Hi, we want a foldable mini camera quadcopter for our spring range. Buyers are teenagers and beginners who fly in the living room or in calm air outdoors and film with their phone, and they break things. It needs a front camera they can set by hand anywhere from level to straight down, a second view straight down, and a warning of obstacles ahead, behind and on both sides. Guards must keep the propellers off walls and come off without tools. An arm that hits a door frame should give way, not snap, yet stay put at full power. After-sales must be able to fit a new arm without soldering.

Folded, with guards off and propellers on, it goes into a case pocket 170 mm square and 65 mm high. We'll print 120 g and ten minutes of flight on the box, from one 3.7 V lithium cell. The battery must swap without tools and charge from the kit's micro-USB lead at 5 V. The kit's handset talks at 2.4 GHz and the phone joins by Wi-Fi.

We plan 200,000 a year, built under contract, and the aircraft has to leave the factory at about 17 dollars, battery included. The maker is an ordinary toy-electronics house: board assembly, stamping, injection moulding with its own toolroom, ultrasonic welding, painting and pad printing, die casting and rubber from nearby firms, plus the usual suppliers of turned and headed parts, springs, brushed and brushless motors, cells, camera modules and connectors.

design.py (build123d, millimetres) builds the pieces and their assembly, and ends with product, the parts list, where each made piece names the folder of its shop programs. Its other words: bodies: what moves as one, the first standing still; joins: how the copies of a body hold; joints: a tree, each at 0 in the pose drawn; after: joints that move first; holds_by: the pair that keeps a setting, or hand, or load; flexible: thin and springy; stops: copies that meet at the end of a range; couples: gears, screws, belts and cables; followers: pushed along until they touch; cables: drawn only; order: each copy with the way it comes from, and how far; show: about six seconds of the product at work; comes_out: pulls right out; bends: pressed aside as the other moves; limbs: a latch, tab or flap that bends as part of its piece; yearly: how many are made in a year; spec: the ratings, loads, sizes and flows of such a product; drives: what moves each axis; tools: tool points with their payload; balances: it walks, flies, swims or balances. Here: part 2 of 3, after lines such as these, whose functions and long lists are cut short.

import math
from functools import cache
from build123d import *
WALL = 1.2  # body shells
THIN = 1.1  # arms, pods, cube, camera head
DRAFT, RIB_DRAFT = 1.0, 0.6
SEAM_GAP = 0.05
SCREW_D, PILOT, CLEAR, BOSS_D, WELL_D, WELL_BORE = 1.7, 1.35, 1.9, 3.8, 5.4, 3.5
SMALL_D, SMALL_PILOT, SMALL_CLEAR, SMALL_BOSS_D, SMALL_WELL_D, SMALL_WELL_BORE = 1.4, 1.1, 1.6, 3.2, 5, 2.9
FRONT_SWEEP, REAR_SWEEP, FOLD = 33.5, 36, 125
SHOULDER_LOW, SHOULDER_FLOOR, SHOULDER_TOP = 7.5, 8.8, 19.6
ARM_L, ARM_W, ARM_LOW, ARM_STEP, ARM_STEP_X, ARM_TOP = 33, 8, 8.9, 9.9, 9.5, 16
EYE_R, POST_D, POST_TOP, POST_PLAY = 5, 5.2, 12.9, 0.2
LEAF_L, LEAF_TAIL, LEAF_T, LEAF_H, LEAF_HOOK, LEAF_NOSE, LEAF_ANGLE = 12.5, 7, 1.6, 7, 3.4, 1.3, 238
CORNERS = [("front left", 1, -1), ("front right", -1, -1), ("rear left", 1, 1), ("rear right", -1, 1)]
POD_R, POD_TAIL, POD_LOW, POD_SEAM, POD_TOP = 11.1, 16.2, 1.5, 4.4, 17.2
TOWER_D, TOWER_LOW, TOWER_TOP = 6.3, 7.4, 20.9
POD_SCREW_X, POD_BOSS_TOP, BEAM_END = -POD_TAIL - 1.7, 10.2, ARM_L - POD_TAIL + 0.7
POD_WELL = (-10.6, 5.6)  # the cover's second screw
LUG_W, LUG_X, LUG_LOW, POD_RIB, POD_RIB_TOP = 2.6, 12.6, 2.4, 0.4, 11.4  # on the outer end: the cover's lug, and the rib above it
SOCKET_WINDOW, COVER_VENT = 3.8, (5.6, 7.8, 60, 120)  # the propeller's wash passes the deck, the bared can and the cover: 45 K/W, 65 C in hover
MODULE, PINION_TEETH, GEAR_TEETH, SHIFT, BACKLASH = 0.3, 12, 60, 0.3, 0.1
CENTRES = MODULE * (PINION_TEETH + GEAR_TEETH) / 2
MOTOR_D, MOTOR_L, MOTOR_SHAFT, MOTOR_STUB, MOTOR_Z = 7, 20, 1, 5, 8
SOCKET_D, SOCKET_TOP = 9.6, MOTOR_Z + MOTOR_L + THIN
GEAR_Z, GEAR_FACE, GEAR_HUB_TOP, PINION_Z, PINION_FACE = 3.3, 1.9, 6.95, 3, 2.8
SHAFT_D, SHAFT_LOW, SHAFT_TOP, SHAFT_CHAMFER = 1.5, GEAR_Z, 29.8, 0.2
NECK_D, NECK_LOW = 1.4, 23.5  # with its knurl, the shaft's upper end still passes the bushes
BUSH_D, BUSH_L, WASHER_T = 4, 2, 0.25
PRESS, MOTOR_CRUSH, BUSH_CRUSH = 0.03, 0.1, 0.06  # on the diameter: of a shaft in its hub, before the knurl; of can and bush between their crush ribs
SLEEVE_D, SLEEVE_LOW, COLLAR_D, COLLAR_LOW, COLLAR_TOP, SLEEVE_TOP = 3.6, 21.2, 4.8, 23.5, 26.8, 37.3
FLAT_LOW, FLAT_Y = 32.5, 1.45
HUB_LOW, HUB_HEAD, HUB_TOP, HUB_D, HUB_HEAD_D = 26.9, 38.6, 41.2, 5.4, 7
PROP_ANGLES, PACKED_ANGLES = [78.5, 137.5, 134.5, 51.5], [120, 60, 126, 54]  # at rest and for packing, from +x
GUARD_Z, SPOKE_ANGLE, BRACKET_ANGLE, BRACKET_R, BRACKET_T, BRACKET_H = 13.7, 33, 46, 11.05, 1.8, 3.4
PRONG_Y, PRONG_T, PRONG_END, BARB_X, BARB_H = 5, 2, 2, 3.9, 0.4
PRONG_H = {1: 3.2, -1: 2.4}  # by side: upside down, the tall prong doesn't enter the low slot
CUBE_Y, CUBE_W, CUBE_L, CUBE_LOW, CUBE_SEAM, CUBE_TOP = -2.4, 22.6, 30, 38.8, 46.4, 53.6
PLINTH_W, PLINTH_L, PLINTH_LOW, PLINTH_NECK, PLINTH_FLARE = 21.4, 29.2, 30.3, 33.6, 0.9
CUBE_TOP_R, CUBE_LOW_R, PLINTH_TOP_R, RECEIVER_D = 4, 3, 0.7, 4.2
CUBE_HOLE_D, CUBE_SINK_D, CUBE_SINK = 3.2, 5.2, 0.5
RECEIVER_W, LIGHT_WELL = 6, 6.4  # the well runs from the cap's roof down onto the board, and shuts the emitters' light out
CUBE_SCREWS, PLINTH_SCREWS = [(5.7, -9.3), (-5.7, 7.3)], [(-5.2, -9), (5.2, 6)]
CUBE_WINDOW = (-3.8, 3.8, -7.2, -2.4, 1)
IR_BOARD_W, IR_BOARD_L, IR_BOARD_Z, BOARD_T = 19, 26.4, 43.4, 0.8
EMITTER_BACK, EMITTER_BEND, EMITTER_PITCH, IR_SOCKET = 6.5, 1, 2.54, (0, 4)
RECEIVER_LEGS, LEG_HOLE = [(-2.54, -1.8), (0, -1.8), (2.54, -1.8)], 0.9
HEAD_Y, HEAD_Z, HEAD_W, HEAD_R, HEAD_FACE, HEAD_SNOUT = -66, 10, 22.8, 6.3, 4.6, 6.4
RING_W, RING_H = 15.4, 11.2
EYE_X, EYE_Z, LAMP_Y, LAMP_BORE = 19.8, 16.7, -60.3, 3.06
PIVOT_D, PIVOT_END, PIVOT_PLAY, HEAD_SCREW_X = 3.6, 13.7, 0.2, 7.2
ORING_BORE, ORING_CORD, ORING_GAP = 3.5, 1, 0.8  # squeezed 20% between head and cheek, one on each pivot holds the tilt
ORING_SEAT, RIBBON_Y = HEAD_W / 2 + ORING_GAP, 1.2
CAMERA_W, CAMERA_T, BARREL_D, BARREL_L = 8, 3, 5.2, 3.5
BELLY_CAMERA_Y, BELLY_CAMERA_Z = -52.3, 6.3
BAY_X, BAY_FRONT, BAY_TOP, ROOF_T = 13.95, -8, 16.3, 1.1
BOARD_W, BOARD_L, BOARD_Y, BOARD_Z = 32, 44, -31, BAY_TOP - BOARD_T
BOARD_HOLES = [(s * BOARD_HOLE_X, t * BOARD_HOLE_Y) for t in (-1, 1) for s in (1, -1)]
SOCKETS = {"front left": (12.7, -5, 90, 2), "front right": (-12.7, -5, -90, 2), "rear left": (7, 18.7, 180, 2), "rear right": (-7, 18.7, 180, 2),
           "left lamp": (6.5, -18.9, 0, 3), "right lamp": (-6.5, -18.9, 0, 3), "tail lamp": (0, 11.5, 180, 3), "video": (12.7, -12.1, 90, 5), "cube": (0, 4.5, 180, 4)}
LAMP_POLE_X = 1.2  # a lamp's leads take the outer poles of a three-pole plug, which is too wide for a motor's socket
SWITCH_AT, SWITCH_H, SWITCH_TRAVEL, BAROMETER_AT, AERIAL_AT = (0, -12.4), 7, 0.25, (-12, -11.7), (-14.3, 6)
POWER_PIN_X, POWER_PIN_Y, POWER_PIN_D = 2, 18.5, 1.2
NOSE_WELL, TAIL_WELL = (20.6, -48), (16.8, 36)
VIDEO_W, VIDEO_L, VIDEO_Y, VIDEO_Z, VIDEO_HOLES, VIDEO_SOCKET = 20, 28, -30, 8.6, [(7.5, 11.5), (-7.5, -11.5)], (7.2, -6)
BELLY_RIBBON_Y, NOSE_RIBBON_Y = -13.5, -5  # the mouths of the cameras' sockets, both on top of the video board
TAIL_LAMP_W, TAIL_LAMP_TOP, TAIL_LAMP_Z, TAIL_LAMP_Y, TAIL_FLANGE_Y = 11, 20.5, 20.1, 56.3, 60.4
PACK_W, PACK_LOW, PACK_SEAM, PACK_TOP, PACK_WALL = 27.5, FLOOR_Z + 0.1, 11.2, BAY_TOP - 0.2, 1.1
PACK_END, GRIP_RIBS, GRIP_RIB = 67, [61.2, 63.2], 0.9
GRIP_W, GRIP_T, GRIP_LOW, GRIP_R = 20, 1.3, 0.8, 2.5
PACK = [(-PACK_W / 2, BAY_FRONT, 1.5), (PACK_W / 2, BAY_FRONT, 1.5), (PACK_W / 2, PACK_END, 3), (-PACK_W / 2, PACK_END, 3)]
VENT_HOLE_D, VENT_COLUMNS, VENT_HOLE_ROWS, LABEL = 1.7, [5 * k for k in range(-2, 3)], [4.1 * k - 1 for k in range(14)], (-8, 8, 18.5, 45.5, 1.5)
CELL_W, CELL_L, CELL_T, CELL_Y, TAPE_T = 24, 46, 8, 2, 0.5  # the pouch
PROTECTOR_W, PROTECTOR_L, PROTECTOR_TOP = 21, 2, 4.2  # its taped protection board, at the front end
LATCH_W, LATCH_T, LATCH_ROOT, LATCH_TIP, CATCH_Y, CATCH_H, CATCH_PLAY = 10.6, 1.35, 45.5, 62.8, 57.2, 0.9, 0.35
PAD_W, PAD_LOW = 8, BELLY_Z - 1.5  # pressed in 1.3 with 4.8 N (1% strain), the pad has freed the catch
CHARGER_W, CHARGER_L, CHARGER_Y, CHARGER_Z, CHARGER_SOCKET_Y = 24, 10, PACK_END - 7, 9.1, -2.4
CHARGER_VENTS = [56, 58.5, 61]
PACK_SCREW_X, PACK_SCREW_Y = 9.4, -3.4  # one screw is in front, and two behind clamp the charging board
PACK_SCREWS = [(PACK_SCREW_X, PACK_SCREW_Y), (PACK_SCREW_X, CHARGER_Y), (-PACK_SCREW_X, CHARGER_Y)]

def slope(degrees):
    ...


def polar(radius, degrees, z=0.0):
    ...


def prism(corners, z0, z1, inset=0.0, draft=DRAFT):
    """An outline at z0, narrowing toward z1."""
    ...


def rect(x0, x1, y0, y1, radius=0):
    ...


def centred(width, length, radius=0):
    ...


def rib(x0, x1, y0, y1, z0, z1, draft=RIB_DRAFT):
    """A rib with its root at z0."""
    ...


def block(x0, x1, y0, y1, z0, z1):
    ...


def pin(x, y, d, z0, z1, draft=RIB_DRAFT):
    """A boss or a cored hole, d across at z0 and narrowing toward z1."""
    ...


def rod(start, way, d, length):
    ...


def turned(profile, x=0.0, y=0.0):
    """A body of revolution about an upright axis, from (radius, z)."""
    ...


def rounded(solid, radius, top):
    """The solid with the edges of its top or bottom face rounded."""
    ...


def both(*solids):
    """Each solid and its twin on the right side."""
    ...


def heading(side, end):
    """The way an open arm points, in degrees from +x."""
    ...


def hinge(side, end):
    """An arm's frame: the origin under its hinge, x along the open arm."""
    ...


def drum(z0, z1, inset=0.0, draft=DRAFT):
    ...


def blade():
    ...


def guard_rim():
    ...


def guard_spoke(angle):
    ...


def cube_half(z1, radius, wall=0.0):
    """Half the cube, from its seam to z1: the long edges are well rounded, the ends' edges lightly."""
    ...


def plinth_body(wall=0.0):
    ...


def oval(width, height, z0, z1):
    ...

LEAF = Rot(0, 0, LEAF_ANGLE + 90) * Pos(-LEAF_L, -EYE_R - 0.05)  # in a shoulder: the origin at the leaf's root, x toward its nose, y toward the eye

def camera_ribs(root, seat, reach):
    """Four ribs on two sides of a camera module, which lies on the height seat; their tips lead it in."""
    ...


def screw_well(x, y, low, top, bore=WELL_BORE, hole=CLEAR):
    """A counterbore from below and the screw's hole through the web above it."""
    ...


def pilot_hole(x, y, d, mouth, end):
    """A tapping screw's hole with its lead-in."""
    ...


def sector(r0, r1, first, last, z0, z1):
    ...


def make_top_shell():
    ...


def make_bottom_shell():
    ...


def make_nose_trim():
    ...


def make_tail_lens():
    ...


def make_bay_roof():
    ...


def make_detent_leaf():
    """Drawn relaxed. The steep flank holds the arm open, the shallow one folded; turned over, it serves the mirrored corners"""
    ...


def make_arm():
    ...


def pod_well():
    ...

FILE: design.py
@cache
def make_pod_cover():
    floor, half = POD_LOW + THIN, SMALL_CLEAR / 2 + 1.05
    with BuildPart() as cover:
        add(rounded(drum(POD_SEAM, POD_LOW), 1.2, top=False))
        add(pin(0, 0, 8, POD_LOW + 0.2, 0, 25))  # the foot
        add(prism([(POD_SCREW_X - half, -half, 1.5), (0.6 - POD_TAIL, -half), (0.6 - POD_TAIL, half), (POD_SCREW_X - half, half, 1.5)], POD_SEAM, POD_SEAM - WALL))  # an ear for the screw
        add(prism([(POD_R - 0.8, -LUG_W / 2), (LUG_X, -LUG_W / 2, 0.8), (LUG_X, LUG_W / 2, 0.8), (POD_R - 0.8, LUG_W / 2)], POD_SEAM, LUG_LOW))
        add([rounded(drum(POD_SEAM + 1, floor, THIN), 0.4, top=False), pin(0, 0, 6.5, floor + 0.1, THIN, 25)], mode=Mode.SUBTRACT)
        # a post that holds the motor up, a tongue that locates the cover in the drum, and the second screw's well
        add([rib(-POD_TAIL + THIN + 0.1, -CENTRES - 2.5, -0.6, 0.6, floor - 0.3, MOTOR_Z), rib(-POD_TAIL + 0.6, -CENTRES - 3, -0.62, 0.62, floor - 0.3, POD_SEAM - SEAM_GAP)])
        patch = block(-11, -8, -POD_R, -6, floor - 0.3, POD_SEAM + 1.3) - drum(0, POD_TOP, 2 * THIN + 0.1, 0)
        add([(patch & drum(0, POD_TOP, THIN + 0.1, 0)).solid(), (patch & drum(0, POD_SEAM - SEAM_GAP, THIN * 0.7, 0)).solid()])
        add(pin(*POD_WELL, SMALL_WELL_D, floor - 0.3, POD_SEAM))
        add(pod_well(), mode=Mode.SUBTRACT)
        with PolarLocations(0, 2):  # vents
            add(sector(*COVER_VENT, POD_LOW - 0.1, floor + 0.1), mode=Mode.SUBTRACT)
        with Locations((POD_SCREW_X, 0, POD_SEAM)):
            Hole(SMALL_CLEAR / 2)
    return cover.part


def spur(teeth, shift, thinned):
    """An involute spur gear's outline at 20 degrees, with a tooth on +x."""
    pitch, pressure = MODULE * teeth / 2, math.radians(20)
    base, tip, root = pitch * math.cos(pressure), pitch + MODULE * (1 + shift), pitch - MODULE * (1.35 - shift)
    involute = lambda a: math.tan(a) - a
    thick = MODULE * (math.pi / 2 + 2 * shift * math.tan(pressure)) - thinned
    half = lambda r: math.degrees(thick / (2 * pitch) + involute(pressure) - involute(math.acos(min(base / r, 1))))
    radii, edges = (root, (root + tip) / 2, tip), []
    for k in range(teeth):
        at, following = 360 * k / teeth, 360 * (k + 1) / teeth
        rising, falling = [polar(r, at - half(r)) for r in radii], [polar(r, at + half(r)) for r in radii[::-1]]
        edges += [Edge.make_three_point_arc(*rising), Edge.make_line(rising[-1], falling[0]), Edge.make_three_point_arc(*falling), Edge.make_line(falling[-1], polar(root, following - half(root)))]
    return Face(Wire(edges))


@cache
def make_pinion():
    with BuildPart() as pinion:
        extrude(spur(PINION_TEETH, SHIFT, 0), PINION_FACE, dir=(0, 0, 1))
        r = (MOTOR_SHAFT - PRESS) / 2
        add(turned([(0, 0), (r, 0), (r, PINION_FACE - 0.2), (r + 0.2, PINION_FACE), (0, PINION_FACE)]), mode=Mode.SUBTRACT)
    return pinion.part


@cache
def make_main_gear():
    rim, hub, web, top = 7.4, 1.9, 1.2, GEAR_HUB_TOP - GEAR_Z
    with BuildPart() as gear:
        extrude(spur(GEAR_TEETH, -SHIFT, BACKLASH), GEAR_FACE, dir=(0, 0, 1))
        add(pin(0, 0, 2 * rim, GEAR_FACE, web, 2), mode=Mode.SUBTRACT)
        with BuildSketch():  # six spokes
            Circle(rim - 0.3)
            Circle(hub + 0.7, mode=Mode.SUBTRACT)
            with PolarLocations(0, 3, angular_range=180):
                Rectangle(2 * rim, 1.3, mode=Mode.SUBTRACT)
        extrude(amount=web, mode=Mode.SUBTRACT)
        add(pin(0, 0, 2 * hub, web, top, DRAFT))
        r = (SHAFT_D - PRESS) / 2
        add(turned([(0, 0), (r, 0), (r, top - 0.2), (r + 0.2, top), (0, top)]), mode=Mode.SUBTRACT)
    return gear.part


@cache
def make_rotor_shaft():  # knurled under the gear and on the neck
    with BuildPart() as shaft:
        Cylinder(SHAFT_D / 2, NECK_LOW - SHAFT_LOW, align=(Align.CENTER, Align.CENTER, Align.MIN))
        Cylinder(NECK_D / 2, SHAFT_TOP - SHAFT_LOW, align=(Align.CENTER, Align.CENTER, Align.MIN))
        levels = shaft.edges().filter_by(GeomType.CIRCLE).group_by(Axis.Z)
        chamfer(levels[0] + levels[-1], SHAFT_CHAMFER)
    return shaft.part


def stem(play):
    """The sleeve's stem with its driving flat, or with play the propeller's bore."""
    round_stem = pin(0, 0, SLEEVE_D + play, COLLAR_TOP - 0.1, SLEEVE_TOP)
    return round_stem - prism(rect(-3, 3, FLAT_Y + play / 2, 4), FLAT_LOW + 2 * play, SLEEVE_TOP + 1, draft=-0.5)


@cache
def make_prop_sleeve():
    """It is pressed home onto the shaft's end, as the gear is pressed flush with the other: that leaves the rotor 0.3 of end play."""
    with BuildPart() as sleeve:
        add([pin(0, 0, COLLAR_D, COLLAR_TOP, COLLAR_LOW, DRAFT), pin(0, 0, SLEEVE_D + 0.1, COLLAR_LOW, SLEEVE_LOW, DRAFT)])
        add(stem(0))
        pilot, r, step, end = SHAFT_D / 2, (NECK_D - PRESS) / 2, NECK_LOW + 0.4, SHAFT_TOP
        add(turned([(0, SLEEVE_LOW), (pilot + 0.2, SLEEVE_LOW), (pilot, SLEEVE_LOW + 0.2), (pilot, step), (r, step + 0.2), (r, end), (0, end)]), mode=Mode.SUBTRACT)
        add(pilot_hole(0, 0, SMALL_PILOT, SLEEVE_TOP, SLEEVE_TOP - 4.2), mode=Mode.SUBTRACT)
    return sleeve.part


@cache
def make_propeller_a():
    """It turns anticlockwise, seen from above."""
    with BuildPart() as propeller:
        add(turned([(0, HUB_LOW), (HUB_D / 2, HUB_LOW), (HUB_D / 2 + 0.15, HUB_HEAD - 0.8), (HUB_HEAD_D / 2, HUB_HEAD), (HUB_HEAD_D / 2, HUB_TOP - 0.3), (HUB_HEAD_D / 2 - 0.3, HUB_TOP), (0, HUB_TOP)]))
        with PolarLocations(0, 2):
            add(blade())
        add(stem(0.06), mode=Mode.SUBTRACT)
        add([pin(0, 0, 3.2, HUB_TOP + 0.1, SLEEVE_TOP + 1, 2), pin(0, 0, SMALL_CLEAR, SLEEVE_TOP - 0.1, HUB_TOP, 0)], mode=Mode.SUBTRACT)
    return propeller.part


@cache
def make_propeller_b():
    """It turns clockwise, seen from above."""
    with BuildPart() as propeller:
        add(make_propeller_a())
        mirror(about=Plane.XZ, mode=Mode.REPLACE)
    return propeller.part


@cache
def make_guard():
    with BuildPart() as guard:
        with BuildSketch(Plane(x_dir=polar(1, -BRACKET_ANGLE), z_dir=polar(1, -BRACKET_ANGLE - 90), origin=(0, 0, 0))):  # the bracket hugs the pod
            with Locations((BRACKET_R + BRACKET_T / 2, GUARD_Z)):
                RectangleRounded(BRACKET_T, BRACKET_H, 0.5)
        revolve(axis=Axis.Z, revolution_arc=2 * BRACKET_ANGLE)
        add([guard_spoke(SPOKE_ANGLE), guard_spoke(-SPOKE_ANGLE)])
        add(guard_rim())
        inner, outer = PRONG_Y - PRONG_T / 2, PRONG_Y + PRONG_T / 2
        root = lambda y: (math.sqrt((BRACKET_R + BRACKET_T / 2) ** 2 - y ** 2), y)
        crest = BARB_X - BARB_H / slope(55)
        corners = [root(inner), root(outer), (BARB_X, outer), (crest, outer + BARB_H), (crest - 0.3, outer + BARB_H), (PRONG_END, outer - 0.2), (PRONG_END, inner + 0.4), (BARB_X, inner)]
        for side, h in PRONG_H.items():
            with BuildSketch(Plane.XY.offset(GUARD_Z)):
                Polygon(*[(x, side * y) for x, y in corners[::side]], align=None)
            extrude(amount=h / 2, both=True)
    return guard.part


# ---------------------------------------------------------------- camera head: z is the way it looks, x its pivot

def half_pivots(way):
    return (rod((-PIVOT_END, 0, 0), (1, 0, 0), PIVOT_D, 2 * PIVOT_END) & block(-20, 20, -5, 5, 0, 5 * way)).solid()


def head_box(z0, z1, wall):
    """The head's face is rounded off above, and more below."""
    box = prism(centred(HEAD_W, 2 * HEAD_R), z0, z1, wall, RIB_DRAFT)
    for radius, which in ((2.4, 0), (1.4, -1)):
        box = box.fillet(radius - wall, [box.faces().sort_by(Axis.Z)[-1].edges().sort_by(Axis.Y)[which]])
    return box


@cache
def make_camera_front():
    with BuildPart() as front:
        add(head_box(0, HEAD_FACE, 0))
        add([half_pivots(1), oval(RING_W + 0.6, RING_H + 0.4, HEAD_FACE - 2, HEAD_SNOUT)])
        add([head_box(-1, HEAD_FACE - THIN, THIN), oval(RING_W - 1.4, RING_H - 1.6, HEAD_FACE, HEAD_SNOUT)], mode=Mode.SUBTRACT)
        # screw bosses, and corner posts whose tips locate the back
        x, y = HEAD_W / 2 - THIN, HEAD_R - THIN
        corner = [rib(x - 1.5, x + 0.4, y - 1.5, y + 0.4, HEAD_FACE - 0.8, SEAM_GAP), rib(x - 1.3, x - 0.1, y - 1.35, y - 0.15, 0.2, -1, 3)]
        posts = [*corner, *(solid.mirror(Plane.XZ) for solid in corner), pin(HEAD_SCREW_X, 0, SMALL_BOSS_D, HEAD_FACE - 0.5, 0)]
        add(both(*((post & head_box(-2, HEAD_FACE - 0.4, 0.4)).solid() for post in posts)))
        add([(solid & head_box(-2, HEAD_FACE - 0.4, 0.4)).solid() for solid in camera_ribs(HEAD_FACE - 0.8, HEAD_FACE - THIN, y + 0.4)])
        add([pin(0, 0, BARREL_D + 0.1, 0, HEAD_SNOUT, 0), *both(pilot_hole(HEAD_SCREW_X, 0, SMALL_PILOT, 0, HEAD_FACE - THIN))], mode=Mode.SUBTRACT)
    return front.part


def barrel(wall):
    r, half = HEAD_R - wall, HEAD_W / 2 - wall
    return (rod((-half, 0, 0), (1, 0, 0), 2 * r, 2 * half) & prism(rect(-half, half, -9, 9), 0, -9)).solid()


def ribbon_slot():
    return block(-3.5, 3.5, RIBBON_Y - 0.55, RIBBON_Y + 0.55, -8, -3)


def head_wells():
    return both(screw_well(HEAD_SCREW_X, 0, -HEAD_R, 0, SMALL_WELL_BORE, SMALL_CLEAR))


@cache
def make_camera_back():
    with BuildPart() as back_half:
        add([barrel(0), half_pivots(-1)])
        add([barrel(THIN), ribbon_slot()], mode=Mode.SUBTRACT)
        add(both((pin(HEAD_SCREW_X, 0, SMALL_WELL_D + 0.1, -HEAD_R, 0) & barrel(THIN / 2)).solid()))
        add(head_wells(), mode=Mode.SUBTRACT)
    return back_half.part


@cache
def make_lens_ring():
    face = HEAD_SNOUT + THIN
    with BuildPart() as ring:
        with BuildSketch(Plane.XY.offset(HEAD_SNOUT)):
            Ellipse(RING_W / 2, RING_H / 2)
        extrude(amount=THIN)
        fillet(ring.faces().sort_by(Axis.Z)[-1].edges(), 0.5)
        with BuildSketch(Plane.XY.offset(HEAD_SNOUT)):  # its spigot is cemented into the snout
            Ellipse((RING_W - 1.6) / 2, (RING_H - 1.8) / 2)
            Ellipse((RING_W - 3.6) / 2, (RING_H - 3.8) / 2, mode=Mode.SUBTRACT)
        extrude(amount=-1.6)
        with Locations((0, 0, face)):
            CounterSinkHole(BARREL_D / 2 + 0.1, BARREL_D / 2 + 0.5, counter_sink_angle=90)
    return ring.part


# ---------------------------------------------------------------- sensor cube, about its own upright axis

EMITTERS = [(turn, (CUBE_L if turn % 180 else CUBE_W) / 2 - EMITTER_BACK) for turn in (0, 90, 180, 270)]  # the way each looks, and its legs' distance from the middle


def emitter_holes():
    """A countersunk hole in each wall."""
    hole = turned([(0, -2), (CUBE_HOLE_D / 2, -2), (CUBE_HOLE_D / 2, -CUBE_SINK), (CUBE_SINK_D / 2, 0), (CUBE_SINK_D / 2, 1), (0, 1)])
    return [Rot(0, 0, turn) * Pos(reach + EMITTER_BACK, 0, CUBE_SEAM) * Rot(0, 90, 0) * hole for turn, reach in EMITTERS]


@cache
def make_cube_cap():
    with BuildPart() as cap:
        add(cube_half(CUBE_TOP, CUBE_TOP_R))
        add([cube_half(CUBE_TOP, CUBE_TOP_R, THIN), *emitter_holes()], mode=Mode.SUBTRACT)
        # the receiver's light well
        add(prism(centred(LIGHT_WELL + 2 * WALL, LIGHT_WELL + 2 * WALL, 1), CUBE_TOP - 0.6, IR_BOARD_Z + BOARD_T, draft=RIB_DRAFT))
        add(prism(centred(LIGHT_WELL, LIGHT_WELL), IR_BOARD_Z + BOARD_T, CUBE_TOP - THIN, draft=RIB_DRAFT), mode=Mode.SUBTRACT)
        with Locations((0, 0, CUBE_TOP)):
            CounterSinkHole(RECEIVER_D / 2 + 0.15, RECEIVER_D / 2 + 0.55, 2, 90)
        add([pin(x, y, BOSS_D + 0.1, CUBE_TOP - 0.6, IR_BOARD_Z + BOARD_T) for x, y in CUBE_SCREWS])
        add([pilot_hole(x, y, PILOT, IR_BOARD_Z + BOARD_T, CUBE_TOP - 2.5) for x, y in CUBE_SCREWS], mode=Mode.SUBTRACT)
        # corner posts, whose tips locate the base
        x, y = CUBE_W / 2 - THIN, CUBE_L / 2 - THIN
        post = (rib(x - 1.5, x + 0.4, y - 1.5, y + 0.4, CUBE_TOP, CUBE_SEAM + SEAM_GAP) & cube_half(CUBE_TOP, CUBE_TOP_R, THIN / 2)).solid()
        corner = [post, rib(x - 1.35, x - 0.1, y - 1.35, y - 0.1, CUBE_SEAM + 0.2, CUBE_SEAM - 1.2, 3)]
        add(both(*corner, *(solid.mirror(Plane.XZ) for solid in corner)))
    return cap.part


@cache
def make_cube_base():
    with BuildPart() as base:
        add(cube_half(CUBE_LOW, CUBE_LOW_R))
        add([cube_half(CUBE_LOW, CUBE_LOW_R, THIN), *emitter_holes()], mode=Mode.SUBTRACT)
        # posts under the board
        add([pin(x, y, BOSS_D + 0.2, CUBE_LOW + 0.6, IR_BOARD_Z) for x, y in CUBE_SCREWS] + [pin(x, y, 2, CUBE_LOW + 0.6, IR_BOARD_Z) for x, y in PLINTH_SCREWS])
        add([pin(x, y, CLEAR, CUBE_LOW - 1, CUBE_SEAM, 0) for x, y in CUBE_SCREWS] + [prism(rect(*CUBE_WINDOW), CUBE_LOW - 1, CUBE_LOW + 2, draft=0)], mode=Mode.SUBTRACT)
    return base.part


@cache
def make_plinth():
    with BuildPart() as plinth:
        add(rounded(plinth_body(), PLINTH_TOP_R, top=True))
        add(rounded(plinth_body(THIN), THIN / 2, top=True), mode=Mode.SUBTRACT)
        add([pin(x, y, BOSS_D, CUBE_LOW - 0.6, PLINTH_LOW) for x, y in PLINTH_SCREWS])
        add([pilot_hole(x, y, PILOT, PLINTH_LOW, CUBE_LOW - THIN) for x, y in PLINTH_SCREWS], mode=Mode.SUBTRACT)
        add([pin(x, y, CLEAR, CUBE_LOW - 2, CUBE_LOW + 1, 0) for x, y in CUBE_SCREWS] + [prism(rect(*CUBE_WINDOW), CUBE_LOW - 2, CUBE_LOW + 1, draft=0)], mode=Mode.SUBTRACT)
    return plinth.part


# ---------------------------------------------------------------- battery cartridge

def pack_half(z1, wall=0.0):
    way = math.copysign(1, z1 - PACK_SEAM)
    body = prism(PACK, PACK_SEAM - way * bool(wall), z1 - way * wall, wall - bool(wall) * slope(DRAFT))
    return body if wall else rounded(body, 0.8, top=way > 0)


def grip_ribs(z1):
    x, way = PACK_W / 2, math.copysign(1, z1 - PACK_SEAM)
    return both(*(prism([(x - 0.5, y - 0.55), (x + GRIP_RIB, y - 0.55, 0.4), (x + GRIP_RIB, y + 0.55, 0.4), (x - 0.5, y + 0.55)], PACK_SEAM, z1 - way, draft=RIB_DRAFT) for y in GRIP_RIBS))


def grip_lip():
    lip = rib(-GRIP_W / 2, GRIP_W / 2, PACK_END - 0.2 - GRIP_T, PACK_END - 0.2, PACK_LOW + 0.9, GRIP_LOW)
    return lip.fillet(GRIP_R, lip.faces().sort_by(Axis.Z)[0].edges().filter_by(Axis.Y))


def pack_ports():
    """Openings on the seam: a row of vents in each side, one for the power socket, and one for a micro USB socket (7.5 x 2.6)."""
    vents = both(*(rod((PACK_W / 2 - PACK_WALL - 0.3, y, PACK_SEAM), (1, 0, 0), VENT_HOLE_D, 2) for y in VENT_HOLE_ROWS[1:-1]))
    return [*vents, block(-4.55, 4.55, BAY_FRONT - 1, BAY_FRONT + 2, PACK_SEAM - 2.55, PACK_SEAM + 2.55), block(-3.85, 3.85, PACK_END - 3, PACK_END + 1, PACK_SEAM - 1.35, PACK_SEAM + 1.35)]


def latch_slot():
    z0, z1 = PACK_LOW - 0.5, PACK_LOW + PACK_WALL + 0.3
    return block(-LATCH_W / 2 - 0.9, LATCH_W / 2 + 0.9, LATCH_ROOT, LATCH_TIP + 0.8, z0, z1) - block(-LATCH_W / 2, LATCH_W / 2, LATCH_ROOT - 1, LATCH_TIP, z0 - 1, z1 + 1)


def pack_wells():
    return [screw_well(x, y, PACK_LOW, CHARGER_Z, SMALL_WELL_BORE, SMALL_CLEAR) for x, y in PACK_SCREWS]


@cache
def make_battery_tray():
    root = PACK_LOW + PACK_WALL - 0.3
    with BuildPart() as tray:
        add([pack_half(PACK_LOW), *grip_ribs(PACK_LOW), grip_lip()])
        add([pack_half(PACK_LOW, PACK_WALL), *pack_ports(), latch_slot()], mode=Mode.SUBTRACT)
        add(block(-LATCH_W / 2, LATCH_W / 2, LATCH_ROOT - 2, LATCH_TIP, PACK_LOW, PACK_LOW + LATCH_T))  # the latch's tongue
        with BuildSketch(Plane.YZ):  # the latch's catch, with its lead-in
            Polygon((CATCH_Y - 2.8, PACK_LOW), (CATCH_Y - 0.7, PACK_LOW - CATCH_H), (CATCH_Y, PACK_LOW - CATCH_H), (CATCH_Y, PACK_LOW), align=None)
        extrude(amount=2.9, both=True)
        add(rib(-PAD_W / 2, PAD_W / 2, CATCH_Y + 2.9, LATCH_TIP - 0.2, PACK_LOW, PAD_LOW, 4))  # the pad that a finger lifts
        # a saddle and a stop for the power socket
        add([rib(-4, 4, BAY_FRONT + 3.5, BAY_FRONT + 4.5, root, PACK_SEAM - 2.55), *both(rib(4.6, 7, BAY_FRONT + 2.22, BAY_FRONT + 3.35, root, PACK_SEAM + 1.5))])
        # tongues inside the wall locate the lid
        wall = PACK_W / 2 - PACK_WALL
        add(both(*(part for y in (-3.5, 53) for part in (rib(wall - 1, wall + 0.4, y - 1.5, y + 1.5, root, PACK_SEAM - SEAM_GAP), rib(wall - 0.94, wall - 0.08, y - 1.42, y + 1.42, PACK_SEAM - 0.2, PACK_SEAM + 1.3)))))
        add([pin(x, y, SMALL_WELL_D, root, CHARGER_Z) for x, y in PACK_SCREWS])
        add(pack_wells(), mode=Mode.SUBTRACT)
    return tray.part


def pack_vents():
    beside_label = [(x, y) for x in VENT_COLUMNS for y in VENT_HOLE_ROWS if abs(x) > LABEL[1] or not LABEL[2] - 1.5 < y < LABEL[3] + 1.5]
    return [vent for vent in beside_label if all(math.dist(vent, boss) > SMALL_BOSS_D for boss in PACK_SCREWS)]


@cache
def make_battery_lid():
    with BuildPart() as lid:
        add([pack_half(PACK_TOP), *grip_ribs(PACK_TOP)])
        add([pack_half(PACK_TOP - 0.1, PACK_WALL), *pack_ports(), prism(rect(*LABEL), PACK_TOP - 0.1, PACK_TOP + 1, draft=0)], mode=Mode.SUBTRACT)
        with Locations(*[(x, y, PACK_TOP) for x, y in pack_vents()]):
            Hole(VENT_HOLE_D / 2, PACK_WALL + 0.5)
        with BuildSketch(Plane.XY.offset(PACK_TOP)):  # slots let the charging board's heat out
            with Locations(*[(0, y) for y in CHARGER_VENTS]):
                SlotOverall(12, 1.2)
        extrude(amount=-PACK_WALL - 0.5, mode=Mode.SUBTRACT)
        for x, y in PACK_SCREWS:
            foot = CHARGER_Z + BOARD_T * (y == CHARGER_Y)
            add(pin(x, y, SMALL_BOSS_D + 0.1, PACK_TOP - 0.6, foot))
            add(pilot_hole(x, y, SMALL_PILOT, foot, foot + 4.6), mode=Mode.SUBTRACT)
    return lid.part


# ---------------------------------------------------------------- circuit boards

@cache
def make_flight_board():
    with BuildPart() as board:
        with BuildSketch():
            RectangleRounded(BOARD_W, BOARD_L, 2)
            with Locations(*BOARD_HOLES):
                Circle(1, mode=Mode.SUBTRACT)
            with Locations((POWER_PIN_X, POWER_PIN_Y), (-POWER_PIN_X, POWER_PIN_Y)):
                Circle(POWER_PIN_D / 2 + 0.1, mode=Mode.SUBTRACT)
        extrude(amount=BOARD_T)
    return board.part


def emitter_legs(turn, reach):
    return [tuple(polar(reach, turn) + polar(s * EMITTER_PITCH / 2, turn + 90))[:2] for s in (1, -1)]


@cache
def make_infrared_board():
    with BuildPart() as board:
        with BuildSketch():
            RectangleRounded(IR_BOARD_W, IR_BOARD_L, 1.5)
            with Locations(*CUBE_SCREWS):
                Circle(1, mode=Mode.SUBTRACT)
            with Locations(*RECEIVER_LEGS, *[leg for emitter in EMITTERS for leg in emitter_legs(*emitter)]):
                Circle(LEG_HOLE / 2, mode=Mode.SUBTRACT)
        extrude(amount=BOARD_T)
    return board.part


# ---------------------------------------------------------------- bought parts

def tapping_screw(d, length):
    head, high = round(1.9 * d, 1), round(0.83 * d, 2)
    with BuildPart() as screw:
        add(turned([(0, -length), (0.15, -length), (d / 2, 0.8 * d - length), (d / 2, 0), (head / 2, 0), (head / 2, 0.55 * high), (0.35 * head, high), (0, high)]))
        with Locations((0, 0, high)), PolarLocations(0, 2, angular_range=180):
            Box(d, 0.25 * d, 0.7 * d, mode=Mode.SUBTRACT)
    return screw.part


def make_motor_can():
    with BuildPart() as can:
        Cylinder(MOTOR_D / 2, MOTOR_L, align=(Align.CENTER, Align.CENTER, Align.MIN))
        fillet(can.edges().group_by(Axis.Z)[0], 0.4)
        Cylinder(1.25, 1)  # the front bearing's nose
        with Locations((0, 0, MOTOR_L)):
            Cylinder(MOTOR_D / 2 - 0.5, 0.8, mode=Mode.SUBTRACT)  # the brush cap lies inside the rim
        add(pin(0, 0, MOTOR_SHAFT + 0.06, -1, MOTOR_L - 2, 0), mode=Mode.SUBTRACT)
    return can.part


def make_motor_shaft():
    with BuildPart() as shaft:
        add(pin(0, 0, MOTOR_SHAFT, -MOTOR_STUB, MOTOR_L - 2.05, 0))
        chamfer(shaft.edges().group_by(Axis.Z)[0], 0.1)
    return shaft.part


def ring_part(bore, outside, length):
    with BuildPart() as ring:
        with BuildSketch():
            Circle(outside / 2)
            Circle(bore / 2, mode=Mode.SUBTRACT)
        extrude(amount=length)
    return ring.part


def make_bush():
    return ring_part(SHAFT_D + 0.03, BUSH_D, BUSH_L)


def make_thrust_washer():
    return ring_part(SHAFT_D + 0.1, 3.5, WASHER_T)


def make_friction_ring():
    with BuildPart() as ring:
        Torus((ORING_BORE + ORING_CORD) / 2, ORING_CORD / 2)
    return ring.part


def make_lamp():
    """A 3 mm LED, its flange on z = 0."""
    with BuildPart() as lamp:
        Cylinder(1.5, 5.2, align=(Align.CENTER, Align.CENTER, Align.MIN))
        fillet(lamp.edges().group_by(Axis.Z)[-1], 1.45)
        Cylinder(1.9, 1, align=(Align.CENTER, Align.CENTER, Align.MIN))
        with GridLocations(EMITTER_PITCH, 0, 2, 1):
            Box(0.5, 0.5, 2.5, align=(Align.CENTER, Align.CENTER, Align.MAX))
    return lamp.part


def make_emitter():
    """A 3 mm infrared LED that looks along +x, with its legs bent down through the board at the origin."""
    high = CUBE_SEAM - IR_BOARD_Z - BOARD_T
    with BuildPart() as emitter:
        add(rod((EMITTER_BEND, 0, high), (1, 0, 0), 3, 5.2))
        fillet(emitter.edges().filter_by(GeomType.CIRCLE).sort_by(Axis.X)[-1], 1.45)
        add(rod((EMITTER_BEND, 0, high), (1, 0, 0), 3.8, 1))
        for y in (EMITTER_PITCH / 2, -EMITTER_PITCH / 2):
            add([block(-0.25, EMITTER_BEND + 0.1, y - 0.25, y + 0.25, high - 0.25, high + 0.25), block(-0.25, 0.25, y - 0.25, y + 0.25, -BOARD_T - 0.6, high)])
    return emitter.part


def make_receiver():
    """An infrared receiver whose lens looks up; the board's top is z = 0."""
    top = CUBE_TOP - THIN - 0.2 - IR_BOARD_Z - BOARD_T
    with BuildPart() as receiver:
        add(pin(0, 0, RECEIVER_D, top - 1, top + 2.5, 0))
        fillet(receiver.edges().group_by(Axis.Z)[-1], 2)
        add([prism(centred(RECEIVER_W, RECEIVER_W), top - 3, top, draft=0), *(block(x - 0.25, x + 0.25, y - 0.25, y + 0.25, -BOARD_T - 0.6, top - 2) for x, y in RECEIVER_LEGS)])
    return receiver.part


def make_camera_module():
    """It looks along +z; the barrel stands on z = 0."""
    with BuildPart() as module:
        Box(CAMERA_W, CAMERA_W, CAMERA_T, align=(Align.CENTER, Align.CENTER, Align.MAX))
        Cylinder(BARREL_D / 2, BARREL_L, align=(Align.CENTER, Align.CENTER, Align.MIN))
        with Locations((0, 0, BARREL_L)):
            Hole(1.3, 1)
    return module.part


def make_camera_lens():
    with BuildPart() as lens:
        add(pin(0, 0, 2.6, BARREL_L - 1, BARREL_L, 0))
        fillet(lens.edges().group_by(Axis.Z)[-1], 0.7)
    return lens.part


def make_video_board():
    with BuildPart() as board:
        with BuildSketch():
            RectangleRounded(VIDEO_W, VIDEO_L, 1)
            with Locations(*VIDEO_HOLES):
                Circle(SMALL_CLEAR / 2, mode=Mode.SUBTRACT)
        extrude(amount=BOARD_T)
        # radio shield, video processor, and the sockets of the two ribbons
        add([block(-8.5, 3.5, 1, 12.5, BOARD_T, BOARD_T + 1.8), block(-3, 3, -3, 3, -0.9, 0), *(block(-4.5, 4.5, y, y + 3.5, BOARD_T, BOARD_T + 1.2) for y in (BELLY_RIBBON_Y, NOSE_RIBBON_Y))])
    return board.part

def make_socket(poles):
    """A 1.2 mm wire-to-board socket (Pico-EZmate); its plug goes in from above, and the wires leave toward -y."""
    half = 0.6 * poles + 0.9
    with BuildPart() as body:
        add(block(-half, half, -2.3, 2.2, 0, 1.4))
        add([block(-half + 0.5, half - 0.5, -1.9, 1.5, 0.3, 2), block(-half + 0.8, half - 0.8, -3, 0, 0.3, 2), block(-half + 0.5, 0, 1, 1.9, 0.3, 2)], mode=Mode.SUBTRACT)
    return body.part


def make_plug(poles):
    half = 0.6 * poles + 0.42
    with BuildPart() as body:
        add([block(-half, half, -1.9, 1.5, 0.3, 1.55), block(-half, -0.1, 1, 1.85, 0.3, 1.55)])  # with its key
    return body.part


def make_power_plug():
    """Two pins that face the battery, under the flight board's rear edge."""
    y = BOARD_Y + POWER_PIN_Y
    with BuildPart() as body:
        add(block(-4.5, 4.5, y - 2.5, BAY_FRONT - 0.3, PACK_SEAM - 2.5, BOARD_Z))
        add(both(pin(POWER_PIN_X, y, POWER_PIN_D, BOARD_Z - 1, BAY_TOP + 0.7, 0), rod((POWER_PIN_X, y, PACK_SEAM), (0, 1, 0), 1.5, BAY_FRONT + 4 - y)))
    return body.part


def make_power_socket():
    with BuildPart() as body:
        add([block(-4.5, 4.5, BAY_FRONT, BAY_FRONT + 5.5, PACK_SEAM - 2.5, PACK_SEAM + 2.5), block(-6.5, 6.5, BAY_FRONT + 1.2, BAY_FRONT + 2.2, PACK_SEAM - 2.5, PACK_SEAM + 2.5)])
        add(both(rod((POWER_PIN_X, BAY_FRONT - 1, PACK_SEAM), (0, 1, 0), 1.5, 5.4)), mode=Mode.SUBTRACT)
    return body.part


def make_cell():
    with BuildPart() as cell:
        Box(CELL_W, CELL_L, CELL_T, align=(Align.CENTER, Align.MIN, Align.MIN))
        fillet(cell.edges().filter_by(Axis.Y), 2.4)
        add(block(-PROTECTOR_W / 2, PROTECTOR_W / 2, -PROTECTOR_L, 0, 0.6, PROTECTOR_TOP))
    return cell.part


def make_cell_tape():
    with BuildPart() as tape:
        Box(16, 36, TAPE_T, align=(Align.CENTER, Align.MIN, Align.MIN))
    return tape.part


def make_charger():
    with BuildPart() as board:
        with BuildSketch():
            RectangleRounded(CHARGER_W, CHARGER_L, 1.5)
            with GridLocations(2 * PACK_SCREW_X, 0, 2, 1):
                Circle(SMALL_CLEAR / 2, mode=Mode.SUBTRACT)
        extrude(amount=BOARD_T)
        mouth = PACK_END - 0.3 - CHARGER_Y
        add([block(-3.75, 3.75, mouth - 5.6, mouth, BOARD_T, BOARD_T + 2.6), block(-2.5, 2.5, -4, 0, -1.2, 0)])
        add(block(-3.45, 3.45, mouth - 3.6, mouth, BOARD_T + 0.35, BOARD_T + 2.25), mode=Mode.SUBTRACT)  # micro USB: 6.9 x 1.9
        add(block(-2.5, 2.5, mouth - 3.7, mouth - 0.9, BOARD_T + 1.35, BOARD_T + 1.95))
    return board.part


def make_barometer_foam():
    with BuildPart() as foam:
        Box(5.6, 5.6, 3, align=(Align.CENTER, Align.CENTER, Align.MIN))
        Box(3, 3, 2.2, mode=Mode.SUBTRACT)
    return foam.part


def make_switch_body():
    with BuildPart() as body:
        Box(6, 6, 3.5, align=(Align.CENTER, Align.CENTER, Align.MIN))
        with GridLocations(7.4, 4.5, 2, 2):
            Box(1.6, 0.7, 0.3, align=(Align.CENTER, Align.CENTER, Align.MIN))
        add(pin(0, 0, 3.6, 2.7 - SWITCH_TRAVEL, 4, 0), mode=Mode.SUBTRACT)
    return body.part


def make_switch_button():
    with BuildPart() as button:
        add(pin(0, 0, 3.5, 2.7, SWITCH_H, 0))
        chamfer(button.edges().group_by(Axis.Z)[-1], 0.15)
    return button.part


# ---------------------------------------------------------------- where the pieces stand

FLIP = Rot(180, 0, 0)
ARMS = [hinge(side, end) for _, side, end in CORNERS]
PODS = [arm * Pos(ARM_L, 0) for arm in ARMS]
MOTORS = [pod * Pos(-CENTRES, 0, MOTOR_Z) for pod in PODS]
ROTORS = [Pos(pod.position) * Rot(0, 0, angle) for pod, angle in zip(PODS, PROP_ANGLES)]
ANTICLOCKWISE = [side * end > 0 for _, side, end in CORNERS]
SLEEVES = [rotor * Rot(0, 0, 0 if way else 180) for rotor, way in zip(ROTORS, ANTICLOCKWISE)]
LEAVES = [arm * Pos(0, 0, SHOULDER_FLOOR + LEAF_H / 2) * Rot(0 if side * end < 0 else 180, 0, 0) * LEAF for arm, (_, side, end) in zip(ARMS, CORNERS)]
HEAD = Pos(0, HEAD_Y, HEAD_Z) * Rot(90, 0, 0)
CAMERAS = [HEAD * Pos(0, 0, HEAD_FACE - THIN), Pos(0, BELLY_CAMERA_Y, BELLY_CAMERA_Z) * FLIP]
CUBE = Pos(0, CUBE_Y)
IR_TOP = CUBE * Pos(0, 0, IR_BOARD_Z + BOARD_T)
BOARD_TOP = Pos(0, BOARD_Y, BAY_TOP)
JACKS = {name: BOARD_TOP * Pos(x, y) * Rot(0, 0, turn) for name, (x, y, turn, _) in SOCKETS.items()}
JACKS["infrared board"] = CUBE * Pos(*IR_SOCKET, IR_BOARD_Z) * Rot(0, 180, 0)
JACKS["video board"] = Pos(VIDEO_SOCKET[0], VIDEO_Y + VIDEO_SOCKET[1], VIDEO_Z + BOARD_T) * Rot(0, 0, 90)
JACKS["charging board"] = Pos(0, CHARGER_Y + CHARGER_SOCKET_Y, CHARGER_Z + BOARD_T)
TWO_POLE = [name for name, entry in SOCKETS.items() if entry[3] == 2]
THREE_POLE = [name for name, entry in SOCKETS.items() if entry[3] == 3]
FOUR_POLE = ["cube", "infrared board", "video board", "charging board"]
LAMPS = [Pos(side * EYE_X, LAMP_Y + 1, EYE_Z) * Rot(90, 0, 0) * Rot(0, 0, 90) for side in (1, -1)]
TAIL_LAMP = Pos(0, TAIL_LAMP_Y - 1, TAIL_LAMP_Z) * Rot(-90, 0, 0)
CELL_Z, RIBBON_Z = PACK_LOW + PACK_WALL + TAPE_T, VIDEO_Z + BOARD_T + 0.6
HINGE_SCREWS = [arm * Pos(0, 0, POST_TOP - WALL) * FLIP for arm in ARMS]
SHELL_SCREWS = [Pos(side * x, y, BAY_TOP - WALL) * FLIP for x, y in (NOSE_WELL, TAIL_WELL) for side in (1, -1)]
BOARD_SCREWS = [BOARD_TOP * Pos(x, y, ROOF_T * (y > 0)) for x, y in BOARD_HOLES]


# ---------------------------------------------------------------- cables

def cable(d, finish, *runs):
    """A cable through runs of (body, frame, points); at each point it heads from the one before to the one after."""
    marks = [(body, (frame * Pos(*p)).position) for body, frame, points in runs for p in points]
    through = []
    for k, (body, at) in enumerate(marks):
        way = sum(((b - a).normalized() for (_, a), (_, b) in zip(marks[max(k - 1, 0):k + 1], marks[max(k, 1):k + 2])), Vector()).normalized()
        through.append([body, [round(v, 2) for v in at], [round(v, 3) for v in way]])
    return {"d": d, "finish": finish, "through": through}


def into(jack, across=0.0, rise=0.0):
    """The last run of a lead, into its plug."""
    return "body", JACKS[jack], [(across, -4.2, 0.95 + rise), (across, -1.9, 0.95)]


def out_of(jack, rise=0.0):
    body, frame, points = into(jack, rise=rise)
    return body, frame, points[::-1]


HERE = Location()


def motor_lead(k, lane, finish):
    """From the brush cap over the cage, down into the arm, round the hinge's boss with slack, and on to the flight board."""
    name, side, end = CORNERS[k]
    hand, x, w = -side * end, ARM_L - CENTRES, 0.36 * lane
    in_arm = [(x + 1.2, 2 * w, MOTOR_Z + MOTOR_L - 0.4), (x - 0.6, 1.5 * w, SOCKET_TOP + 0.2), (x - 3.4, w, SOCKET_TOP + 0.3), (x - 5.6, w, SOCKET_TOP - 2.2), (x - 6.3, w, ARM_TOP + 3), (x - 6.9, w, ARM_TOP - 0.8),
              (x - 9.3, w, 12.9), (9, w, 12.9), (6.1, w - 0.1, 14.4), (4.5, w + 0.4, 16.3), (2.7, w + 2.2, 17.3)]
    in_shoulder = [(-6.5, 3.9 + w, 16.9), (-10.5, 4.6 + w, 15.4), (-14.5, 4.4 + w, 16.5), (-19.5, 3.2 + w, 16.9)]
    in_body = [(20.5, -36.2 + w, 17.3)] if end < 0 else [(19, 30.5 + w, 18.1), (12.5 + w, 26.5, 18.4), (9.2 + w, 21, 18.2), (9.2 + w, 3, 18.2), (7.6 + w, -3.5, 18.1)]
    flip = lambda points: [(u, hand * v, z) for u, v, z in points]
    return cable(0.6, finish, (f"{name} arm", ARMS[k], flip(in_arm)), ("body", ARMS[k], flip(in_shoulder)), ("body", HERE, [(side * u, v, z) for u, v, z in in_body]), into(name, 0.6 * lane * hand, 0.2 * (end > 0)))


def lamp_lead(side, lane, finish):
    z = EYE_Z + lane * EMITTER_PITCH / 2
    points = [(EYE_X, LAMP_Y + 3.5, z), (EYE_X - 1.4, LAMP_Y + 5.7, z + 0.2), (EYE_X - 4.4, LAMP_Y + 6.2, 17.3 + lane * 0.6), (11.6, -56.4, 17.3 + lane * 0.4), (8.4 - lane * LAMP_POLE_X, -56.3, 17.3)]
    return cable(0.6, finish, ("body", HERE, [(side * x, y, z) for x, y, z in points]), into("left lamp" if side > 0 else "right lamp", -LAMP_POLE_X * lane * side))


def charger_lead(side, x, z, pole, finish):
    """From the protection board along the pouch's rounded edge to the charging board's plug."""
    high, end = z - PACK_SEAM, CELL_Y + CELL_L
    points = [(PROTECTOR_W / 2, CELL_Y - 1, CELL_Z + high), (x - 0.2, CELL_Y - 1.4, z - 2.3), (x, CELL_Y - 0.7, z - 0.6), (x, CELL_Y + 1.5, z), (x, CELL_Y + 4, z),
              (x, end - 3.5, z), (x, end - 1, z), (x - 0.9, end + 1.6, z - 0.1), (x - 3.4, end + 2.7, z - 0.5), (abs(pole) + 2.8, end + 3.4, z - 1.6)]
    _, frame, ends = into("charging board", pole, 0.3)
    return cable(0.7, finish, ("battery", HERE, [(side * u, v, w) for u, v, w in points]), ("battery", frame, ends))


# Supply: the cell gives VBAT, 3.7 V, 3.7 A in hover, 6 A at full throttle and 8.4 A at most, through the cartridge's socket and the power plug J1 to the two main switches alone.
#   Behind Q9 (35 A), VMOT lies on an inner plane and feeds four motors, each through a two-pole plug (J2 to J5, 2.5 A), two 0.6 mm leads, a low-side MOSFET (Q1 to Q4) with a freewheel diode,
#   and a 20 milliohm shunt (R23 to R26) that the controller reads in every PWM pulse. A motor takes 1.4 A at full throttle, and its 0.7 ohm winding would take 5.3 A when it stands:
#   the controller shortens the pulses to hold it at 2 A, and stops all four after 0.2 s at that limit (a blocked propeller; the can warms by 1 K). If current flows with a gate off, it switches off.
#   VMOT also feeds the lamps (15 mA each, Q5 and Q6, three-pole plugs J6 to J8 with the middle pole empty). Behind Q7, VSW feeds the video board (0.3 A and a serial link, J9, four-core ribbon), which feeds both cameras through their flat cables,
#   and the regulator U5, which gives 3.0 V, 60 mA, to the controller, inertial sensor, barometer, radio and the infrared cube (J10, four-core ribbon). There are no brakes or encoders.
#   The video ribbon's plug at J9 has a fifth, empty pole, so it is too wide for the cube's socket.
#   Pin 1 of every motor and lamp plug is plus, and takes the red or the white lead. The motors are handed: white and black turn a propeller A, red and blue a propeller B.
#   The power button turns both switches on, and the controller then holds them. Pressed again, the button resets the controller through D6, whatever it is doing: the gates' pull-downs stop the motors at once.
#   After a reset by button or watchdog the controller doesn't hold the switches, which cut motors and all 0.2 s after the button is let go.
#   The charging board takes 5 V 0.6 A from micro USB, reads the cell's thermistor (white lead), charges only from 0 to 45 C, and lowers its current when its chip is hot.
#   The cell's protection board cuts off at 12 A, at 4.25 V and at 2.8 V.
CABLES = [
    *[motor_lead(k, pole * side * end, finish) for k, (_, side, end) in enumerate(CORNERS) for pole, finish in zip((1, -1), ("white", "black") if ANTICLOCKWISE[k] else ("red", "blue"))],
    *[lamp_lead(side, pole * side, finish) for side in (1, -1) for pole, finish in ((1, "red"), (-1, "black"))],
    *[cable(0.6, finish, ("body", HERE, [(lane * EMITTER_PITCH / 2, TAIL_LAMP_Y - 3.5, TAIL_LAMP_Z), (lane * 0.6, 44, 18.6), (lane * 0.5, 5, 18.2), (lane * 0.5, -11, 18.5)]), into("tail lamp", -LAMP_POLE_X * lane, 0.4)) for lane, finish in ((1, "red"), (-1, "black"))],
    # the cube's ribbon has a loop, so that the top shell can be lifted and unplugged
    cable(0.7, "grey", out_of("cube", 0.9), ("body", HERE, [(0, -18.5, 20.4), (0, -8, 20.2), (0, 7.5, 20.2), (0, 10.3, 21), (0, 11.4, 23.25), (0, 10.3, 25.5), (0, 7.5, 26.3), (0, -3, 26.3), (0, CUBE_Y - 4.6, PLINTH_LOW - 0.7), (0, CUBE_Y - 4.8, CUBE_LOW - 1), (0, CUBE_Y - 3.4, CUBE_LOW + 2.4)]), into("infrared board")),
    cable(0.7, "grey", out_of("video"), ("body", HERE, [(19.9, -41.9, 15.2), (18.8, -39.1, 11.7), (14.5, -36.6, 10.5)]), into("video board")),
    # the nose camera's flat cable has a loop for the tilt
    cable(0.2, "#c8781e plastic", ("camera head", HEAD, [(0, RIBBON_Y, HEAD_FACE - THIN - CAMERA_T), (0, RIBBON_Y, -4), (0, RIBBON_Y, -6.6)]),
          ("body", HERE, [(0, -57.6, 13.2), (0, -57.4, 18), (0, -55.8, 19.8), (0, -54.2, 18), (0, -54, 14.8), (0, -52.4, 13.3), (0, -47, 13), (0, -40.5, 11.8), (0, -37, 10.2), (0, VIDEO_Y + NOSE_RIBBON_Y, RIBBON_Z)])),
    # the belly camera's is 20 long: it is plugged in from above once the video board is screwed down, and its spare length lies on the camera's back
    cable(0.2, "#c8781e plastic", ("body", HERE, [(0, BELLY_CAMERA_Y + CAMERA_W / 2, BELLY_CAMERA_Z + 2.4), (0, -47.3, 9.5), (0, -48.3, 10.3), (0, -52.4, 10.4), (0, -53.3, 11.3), (0, -52.4, 12.2), (0, -48, 12),
                                                  (0, -45.2, 10.3), (0, VIDEO_Y + BELLY_RIBBON_Y, RIBBON_Z)])),
    # quarter-wave aerials of the flight board and of the video board
    cable(0.6, "white", ("body", BOARD_TOP, [(*AERIAL_AT, 0), (AERIAL_AT[0], AERIAL_AT[1] + 1, 3), (AERIAL_AT[0], AERIAL_AT[1] + 5, 5), (AERIAL_AT[0], AERIAL_AT[1] + 28, 5)])),
    cable(0.8, "black", ("body", HERE, [(-VIDEO_W / 2, VIDEO_Y + 5, VIDEO_Z + 0.4), (-14, VIDEO_Y + 3.5, 9), (-19.5, VIDEO_Y - 4, 8), (-22.8, VIDEO_Y - 11.5, 7), (-24.4, VIDEO_Y - 18.5, 7)])),
    # in the cartridge: the cell comes from its maker with the power socket on two leads and the charging plug on three, so nothing is soldered in the tray
    *[cable(1.2, finish, ("battery", HERE, [(side * x, y, z) for x, y, z in ((PROTECTOR_W / 2 - 0.5, CELL_Y - 0.85, CELL_Z + PROTECTOR_TOP), (8, CELL_Y - 0.85, PACK_SEAM - 0.1), (5.6, CELL_Y - 0.85, PACK_SEAM),
                                                                             (3.05, 0.1, PACK_SEAM), (POWER_PIN_X, BAY_FRONT + 5.5, PACK_SEAM))])) for side, finish in ((1, "red"), (-1, "black"))],
    charger_lead(1, 12.15, 13.7, 1.8, "red"), charger_lead(-1, 12.15, 13.7, -1.8, "black"), charger_lead(-1, 11.35, 14.45, -0.6, "white"),
]


# ---------------------------------------------------------------- the assembly

if __name__ == "__main__":
    long_screw, screw, pack_screw, small_screw = tapping_screw(SCREW_D, 10), tapping_screw(SCREW_D, 6), tapping_screw(SMALL_D, 5), tapping_screw(SMALL_D, 4)
    can, motor_shaft, bush, washer = make_motor_can(), make_motor_shaft(), make_bush(), make_thrust_washer()
    lamp, emitter, camera, lens = make_lamp(), make_emitter(), make_camera_module(), make_camera_lens()
    socket_2, plug_2, socket_3, plug_3, socket_4, plug_4 = make_socket(2), make_plug(2), make_socket(3), make_plug(3), make_socket(4), make_plug(4)
    assembly = Compound(children=[
        Location() * make_bottom_shell(),  # Bottom shell-1
        Location() * make_top_shell(),  # Top shell-1
        Location() * make_bay_roof(),  # Bay roof-1
        Location() * make_nose_trim(),  # Nose trim-1
        Location() * make_tail_lens(),  # Tail lens-1
        *[place * lamp for place in LAMPS],  # Head lamp
        TAIL_LAMP * lamp,  # Tail lamp-1
        *[place * make_arm() for place in ARMS],  # Arm
        *[place * make_detent_leaf() for place in LEAVES],  # Detent leaf
        *[place * make_pod_cover() for place in PODS],  # Pod cover
        *[place * can for place in MOTORS],  # Motor can
        *[place * motor_shaft for place in MOTORS],  # Motor shaft
        *[place * Pos(-CENTRES, 0, PINION_Z) * make_pinion() for place in PODS],  # Pinion
        *[place * Pos(0, 0, GEAR_Z) * Rot(0, 0, 180 / GEAR_TEETH) * make_main_gear() for place in PODS],  # Main gear
        *[place * Pos(0, 0, SHAFT_LOW) * make_rotor_shaft() for place in PODS],  # Rotor shaft
        *[place * Pos(0, 0, GEAR_HUB_TOP) * washer for place in PODS],  # Thrust washer
        *[place * Pos(0, 0, z) * bush for z in (TOWER_LOW - 0.1, TOWER_TOP + 0.1 - BUSH_L) for place in PODS],  # Bush
        *[place * make_prop_sleeve() for place in SLEEVES],  # Propeller sleeve
        *[place * make_propeller_a() for place, way in zip(ROTORS, ANTICLOCKWISE) if way],  # Propeller A
        *[place * make_propeller_b() for place, way in zip(ROTORS, ANTICLOCKWISE) if not way],  # Propeller B
        *[place * make_guard() for place in PODS],  # Guard
        HEAD * make_camera_front(),  # Camera front-1
        HEAD * make_camera_back(),  # Camera back-1
        HEAD * make_lens_ring(),  # Lens ring-1
        *[HEAD * Pos(side * (HEAD_W + ORING_GAP) / 2, 0) * Rot(0, 90, 0) * make_friction_ring() for side in (1, -1)],  # Friction ring
        *[place * camera for place in CAMERAS],  # Camera module
        *[place * lens for place in CAMERAS],  # Camera lens
        Pos(0, VIDEO_Y, VIDEO_Z) * make_video_board(),  # Video board-1
        Pos(0, BOARD_Y, BOARD_Z) * make_flight_board(),  # Flight board-1
        Location() * make_power_plug(),  # Power plug-1
        BOARD_TOP * Pos(*SWITCH_AT) * make_switch_body(),  # Switch body-1
        BOARD_TOP * Pos(*SWITCH_AT) * make_switch_button(),  # Switch button-1
        BOARD_TOP * Pos(*BAROMETER_AT) * make_barometer_foam(),  # Barometer foam-1
        *[JACKS[name] * socket_2 for name in TWO_POLE],  # Two-pole socket
        *[JACKS[name] * plug_2 for name in TWO_POLE],  # Two-pole plug
        *[JACKS[name] * socket_3 for name in THREE_POLE],  # Three-pole socket
        *[JACKS[name] * plug_3 for name in THREE_POLE],  # Three-pole plug
        *[JACKS[name] * socket_4 for name in FOUR_POLE],  # Four-pole socket
        *[JACKS[name] * plug_4 for name in FOUR_POLE],  # Four-pole plug
        JACKS["video"] * make_socket(5),  # Five-pole socket-1
        JACKS["video"] * make_plug(5),  # Five-pole plug-1
        CUBE * make_plinth(),  # Plinth-1
        CUBE * make_cube_base(),  # Cube base-1
        CUBE * make_cube_cap(),  # Cube cap-1
        CUBE * Pos(0, 0, IR_BOARD_Z) * make_infrared_board(),  # Infrared board-1
        *[IR_TOP * Rot(0, 0, turn) * Pos(reach, 0) * emitter for turn, reach in EMITTERS],  # Infrared emitter
        IR_TOP * make_receiver(),  # Infrared receiver-1
        Location() * make_battery_tray(),  # Battery tray-1
        Location() * make_battery_lid(),  # Battery lid-1
        Pos(0, CELL_Y, CELL_Z) * make_cell(),  # Cell-1
        Pos(0, CELL_Y + 3, CELL_Z - TAPE_T) * make_cell_tape(),  # Cell tape-1
        Pos(0, CHARGER_Y, CHARGER_Z) * make_charger(),  # Charging board-1
        Location() * make_power_socket(),  # Power socket-1
        *[place * screw for place in HINGE_SCREWS],  # Hinge screw
        *[place * screw for place in SHELL_SCREWS],  # Shell screw
        *[place * screw for place in BOARD_SCREWS],  # Board screw
        *[CUBE * Pos(x, y, PLINTH_LOW - WALL) * FLIP * screw for x, y in PLINTH_SCREWS],  # Plinth screw
        *[CUBE * Pos(x, y, CUBE_LOW - THIN) * FLIP * long_screw for x, y in CUBE_SCREWS],  # Cube screw
        *[place * Pos(x, y, POD_SEAM - WALL) * FLIP * small_screw for x, y in ((POD_SCREW_X, 0), POD_WELL) for place in PODS],  # Pod screw
        *[place * Pos(0, 0, SLEEVE_TOP + 1) * small_screw for place in ROTORS],  # Propeller screw
        *[Pos(x, VIDEO_Y + y, VIDEO_Z + BOARD_T) * small_screw for x, y in VIDEO_HOLES],  # Video screw
        *[Pos(x, y, CHARGER_Z - WALL) * FLIP * pack_screw for x, y in PACK_SCREWS],  # Battery screw
        *[HEAD * Pos(side * HEAD_SCREW_X, 0, -WALL) * FLIP * small_screw for side in (1, -1)],  # Camera screw
    ])


# ---------------------------------------------------------------- the product

UP, DOWN, FORWARD, BACKWARD = [0, 0, 1], [0, 0, -1], [0, -1, 0], [0, 1, 0]
BLACK = "#1c1c1e plastic"
MOTOR = "coreless motor 7 x 20, shaft 1 with knurled end, 3.7 V, 50000 rpm"
CAMERA = "camera module 8 x 8, 720p, on a flat cable"
SWITCH = "tactile switch 6 x 6 x 7, surface mount, 1.6 N"
RATIO = GEAR_TEETH / PINION_TEETH
PROPELLERS = ["Propeller B-1", "Propeller A-1", "Propeller A-2", "Propeller B-2"]
NAMES = [name for name, _, _ in CORNERS]


def copies(piece, count, first=1):
    return [f"{piece}-{k}" for k in range(first, first + count)]


def moulded(folder, material="ABS", finish=BLACK):
    return {"folder": folder, "material": material, "finish": finish}


def bought(name, material, finish, grams):
    return {"bought": name, "material": material, "finish": finish, "grams": grams}


def put(what, way=None, travel=25):
    return {"put": [what] if isinstance(what, str) else what, **({"from": way, "travel": travel} if way else {})}


def spot(place, z=None):
    x, y, height = place.position
    return [round(x, 3), round(y, 3), round(height if z is None else z, 3)]


def outward(k):
    return [round(v, 5) for v in polar(1, heading(*CORNERS[k][1:]))]


def swing(k):
    """An arm's fold, anticlockwise."""
    _, side, end = CORNERS[k]
    return -side * end * FOLD


def parked(k):
    """The turn that lays a propeller along its arm, within a half turn."""
    return round((heading(*CORNERS[k][1:]) - PROP_ANGLES[k]) % 180, 1)


def spun(turns, folded=0):
    """All rotors after so many turns, each its own way, stopped as they lie for packing; they keep that heading while the arms fold."""
    return {f"{name} rotor": (1 if ANTICLOCKWISE[k] else -1) * 360 * turns + PACKED_ANGLES[k] - PROP_ANGLES[k] - folded * swing(k) for k, name in enumerate(NAMES)}


def folding(folded):
    return {**spun(SHOW_TURNS, folded), **{f"{name} fold": folded * swing(k) for k, name in enumerate(NAMES)}}
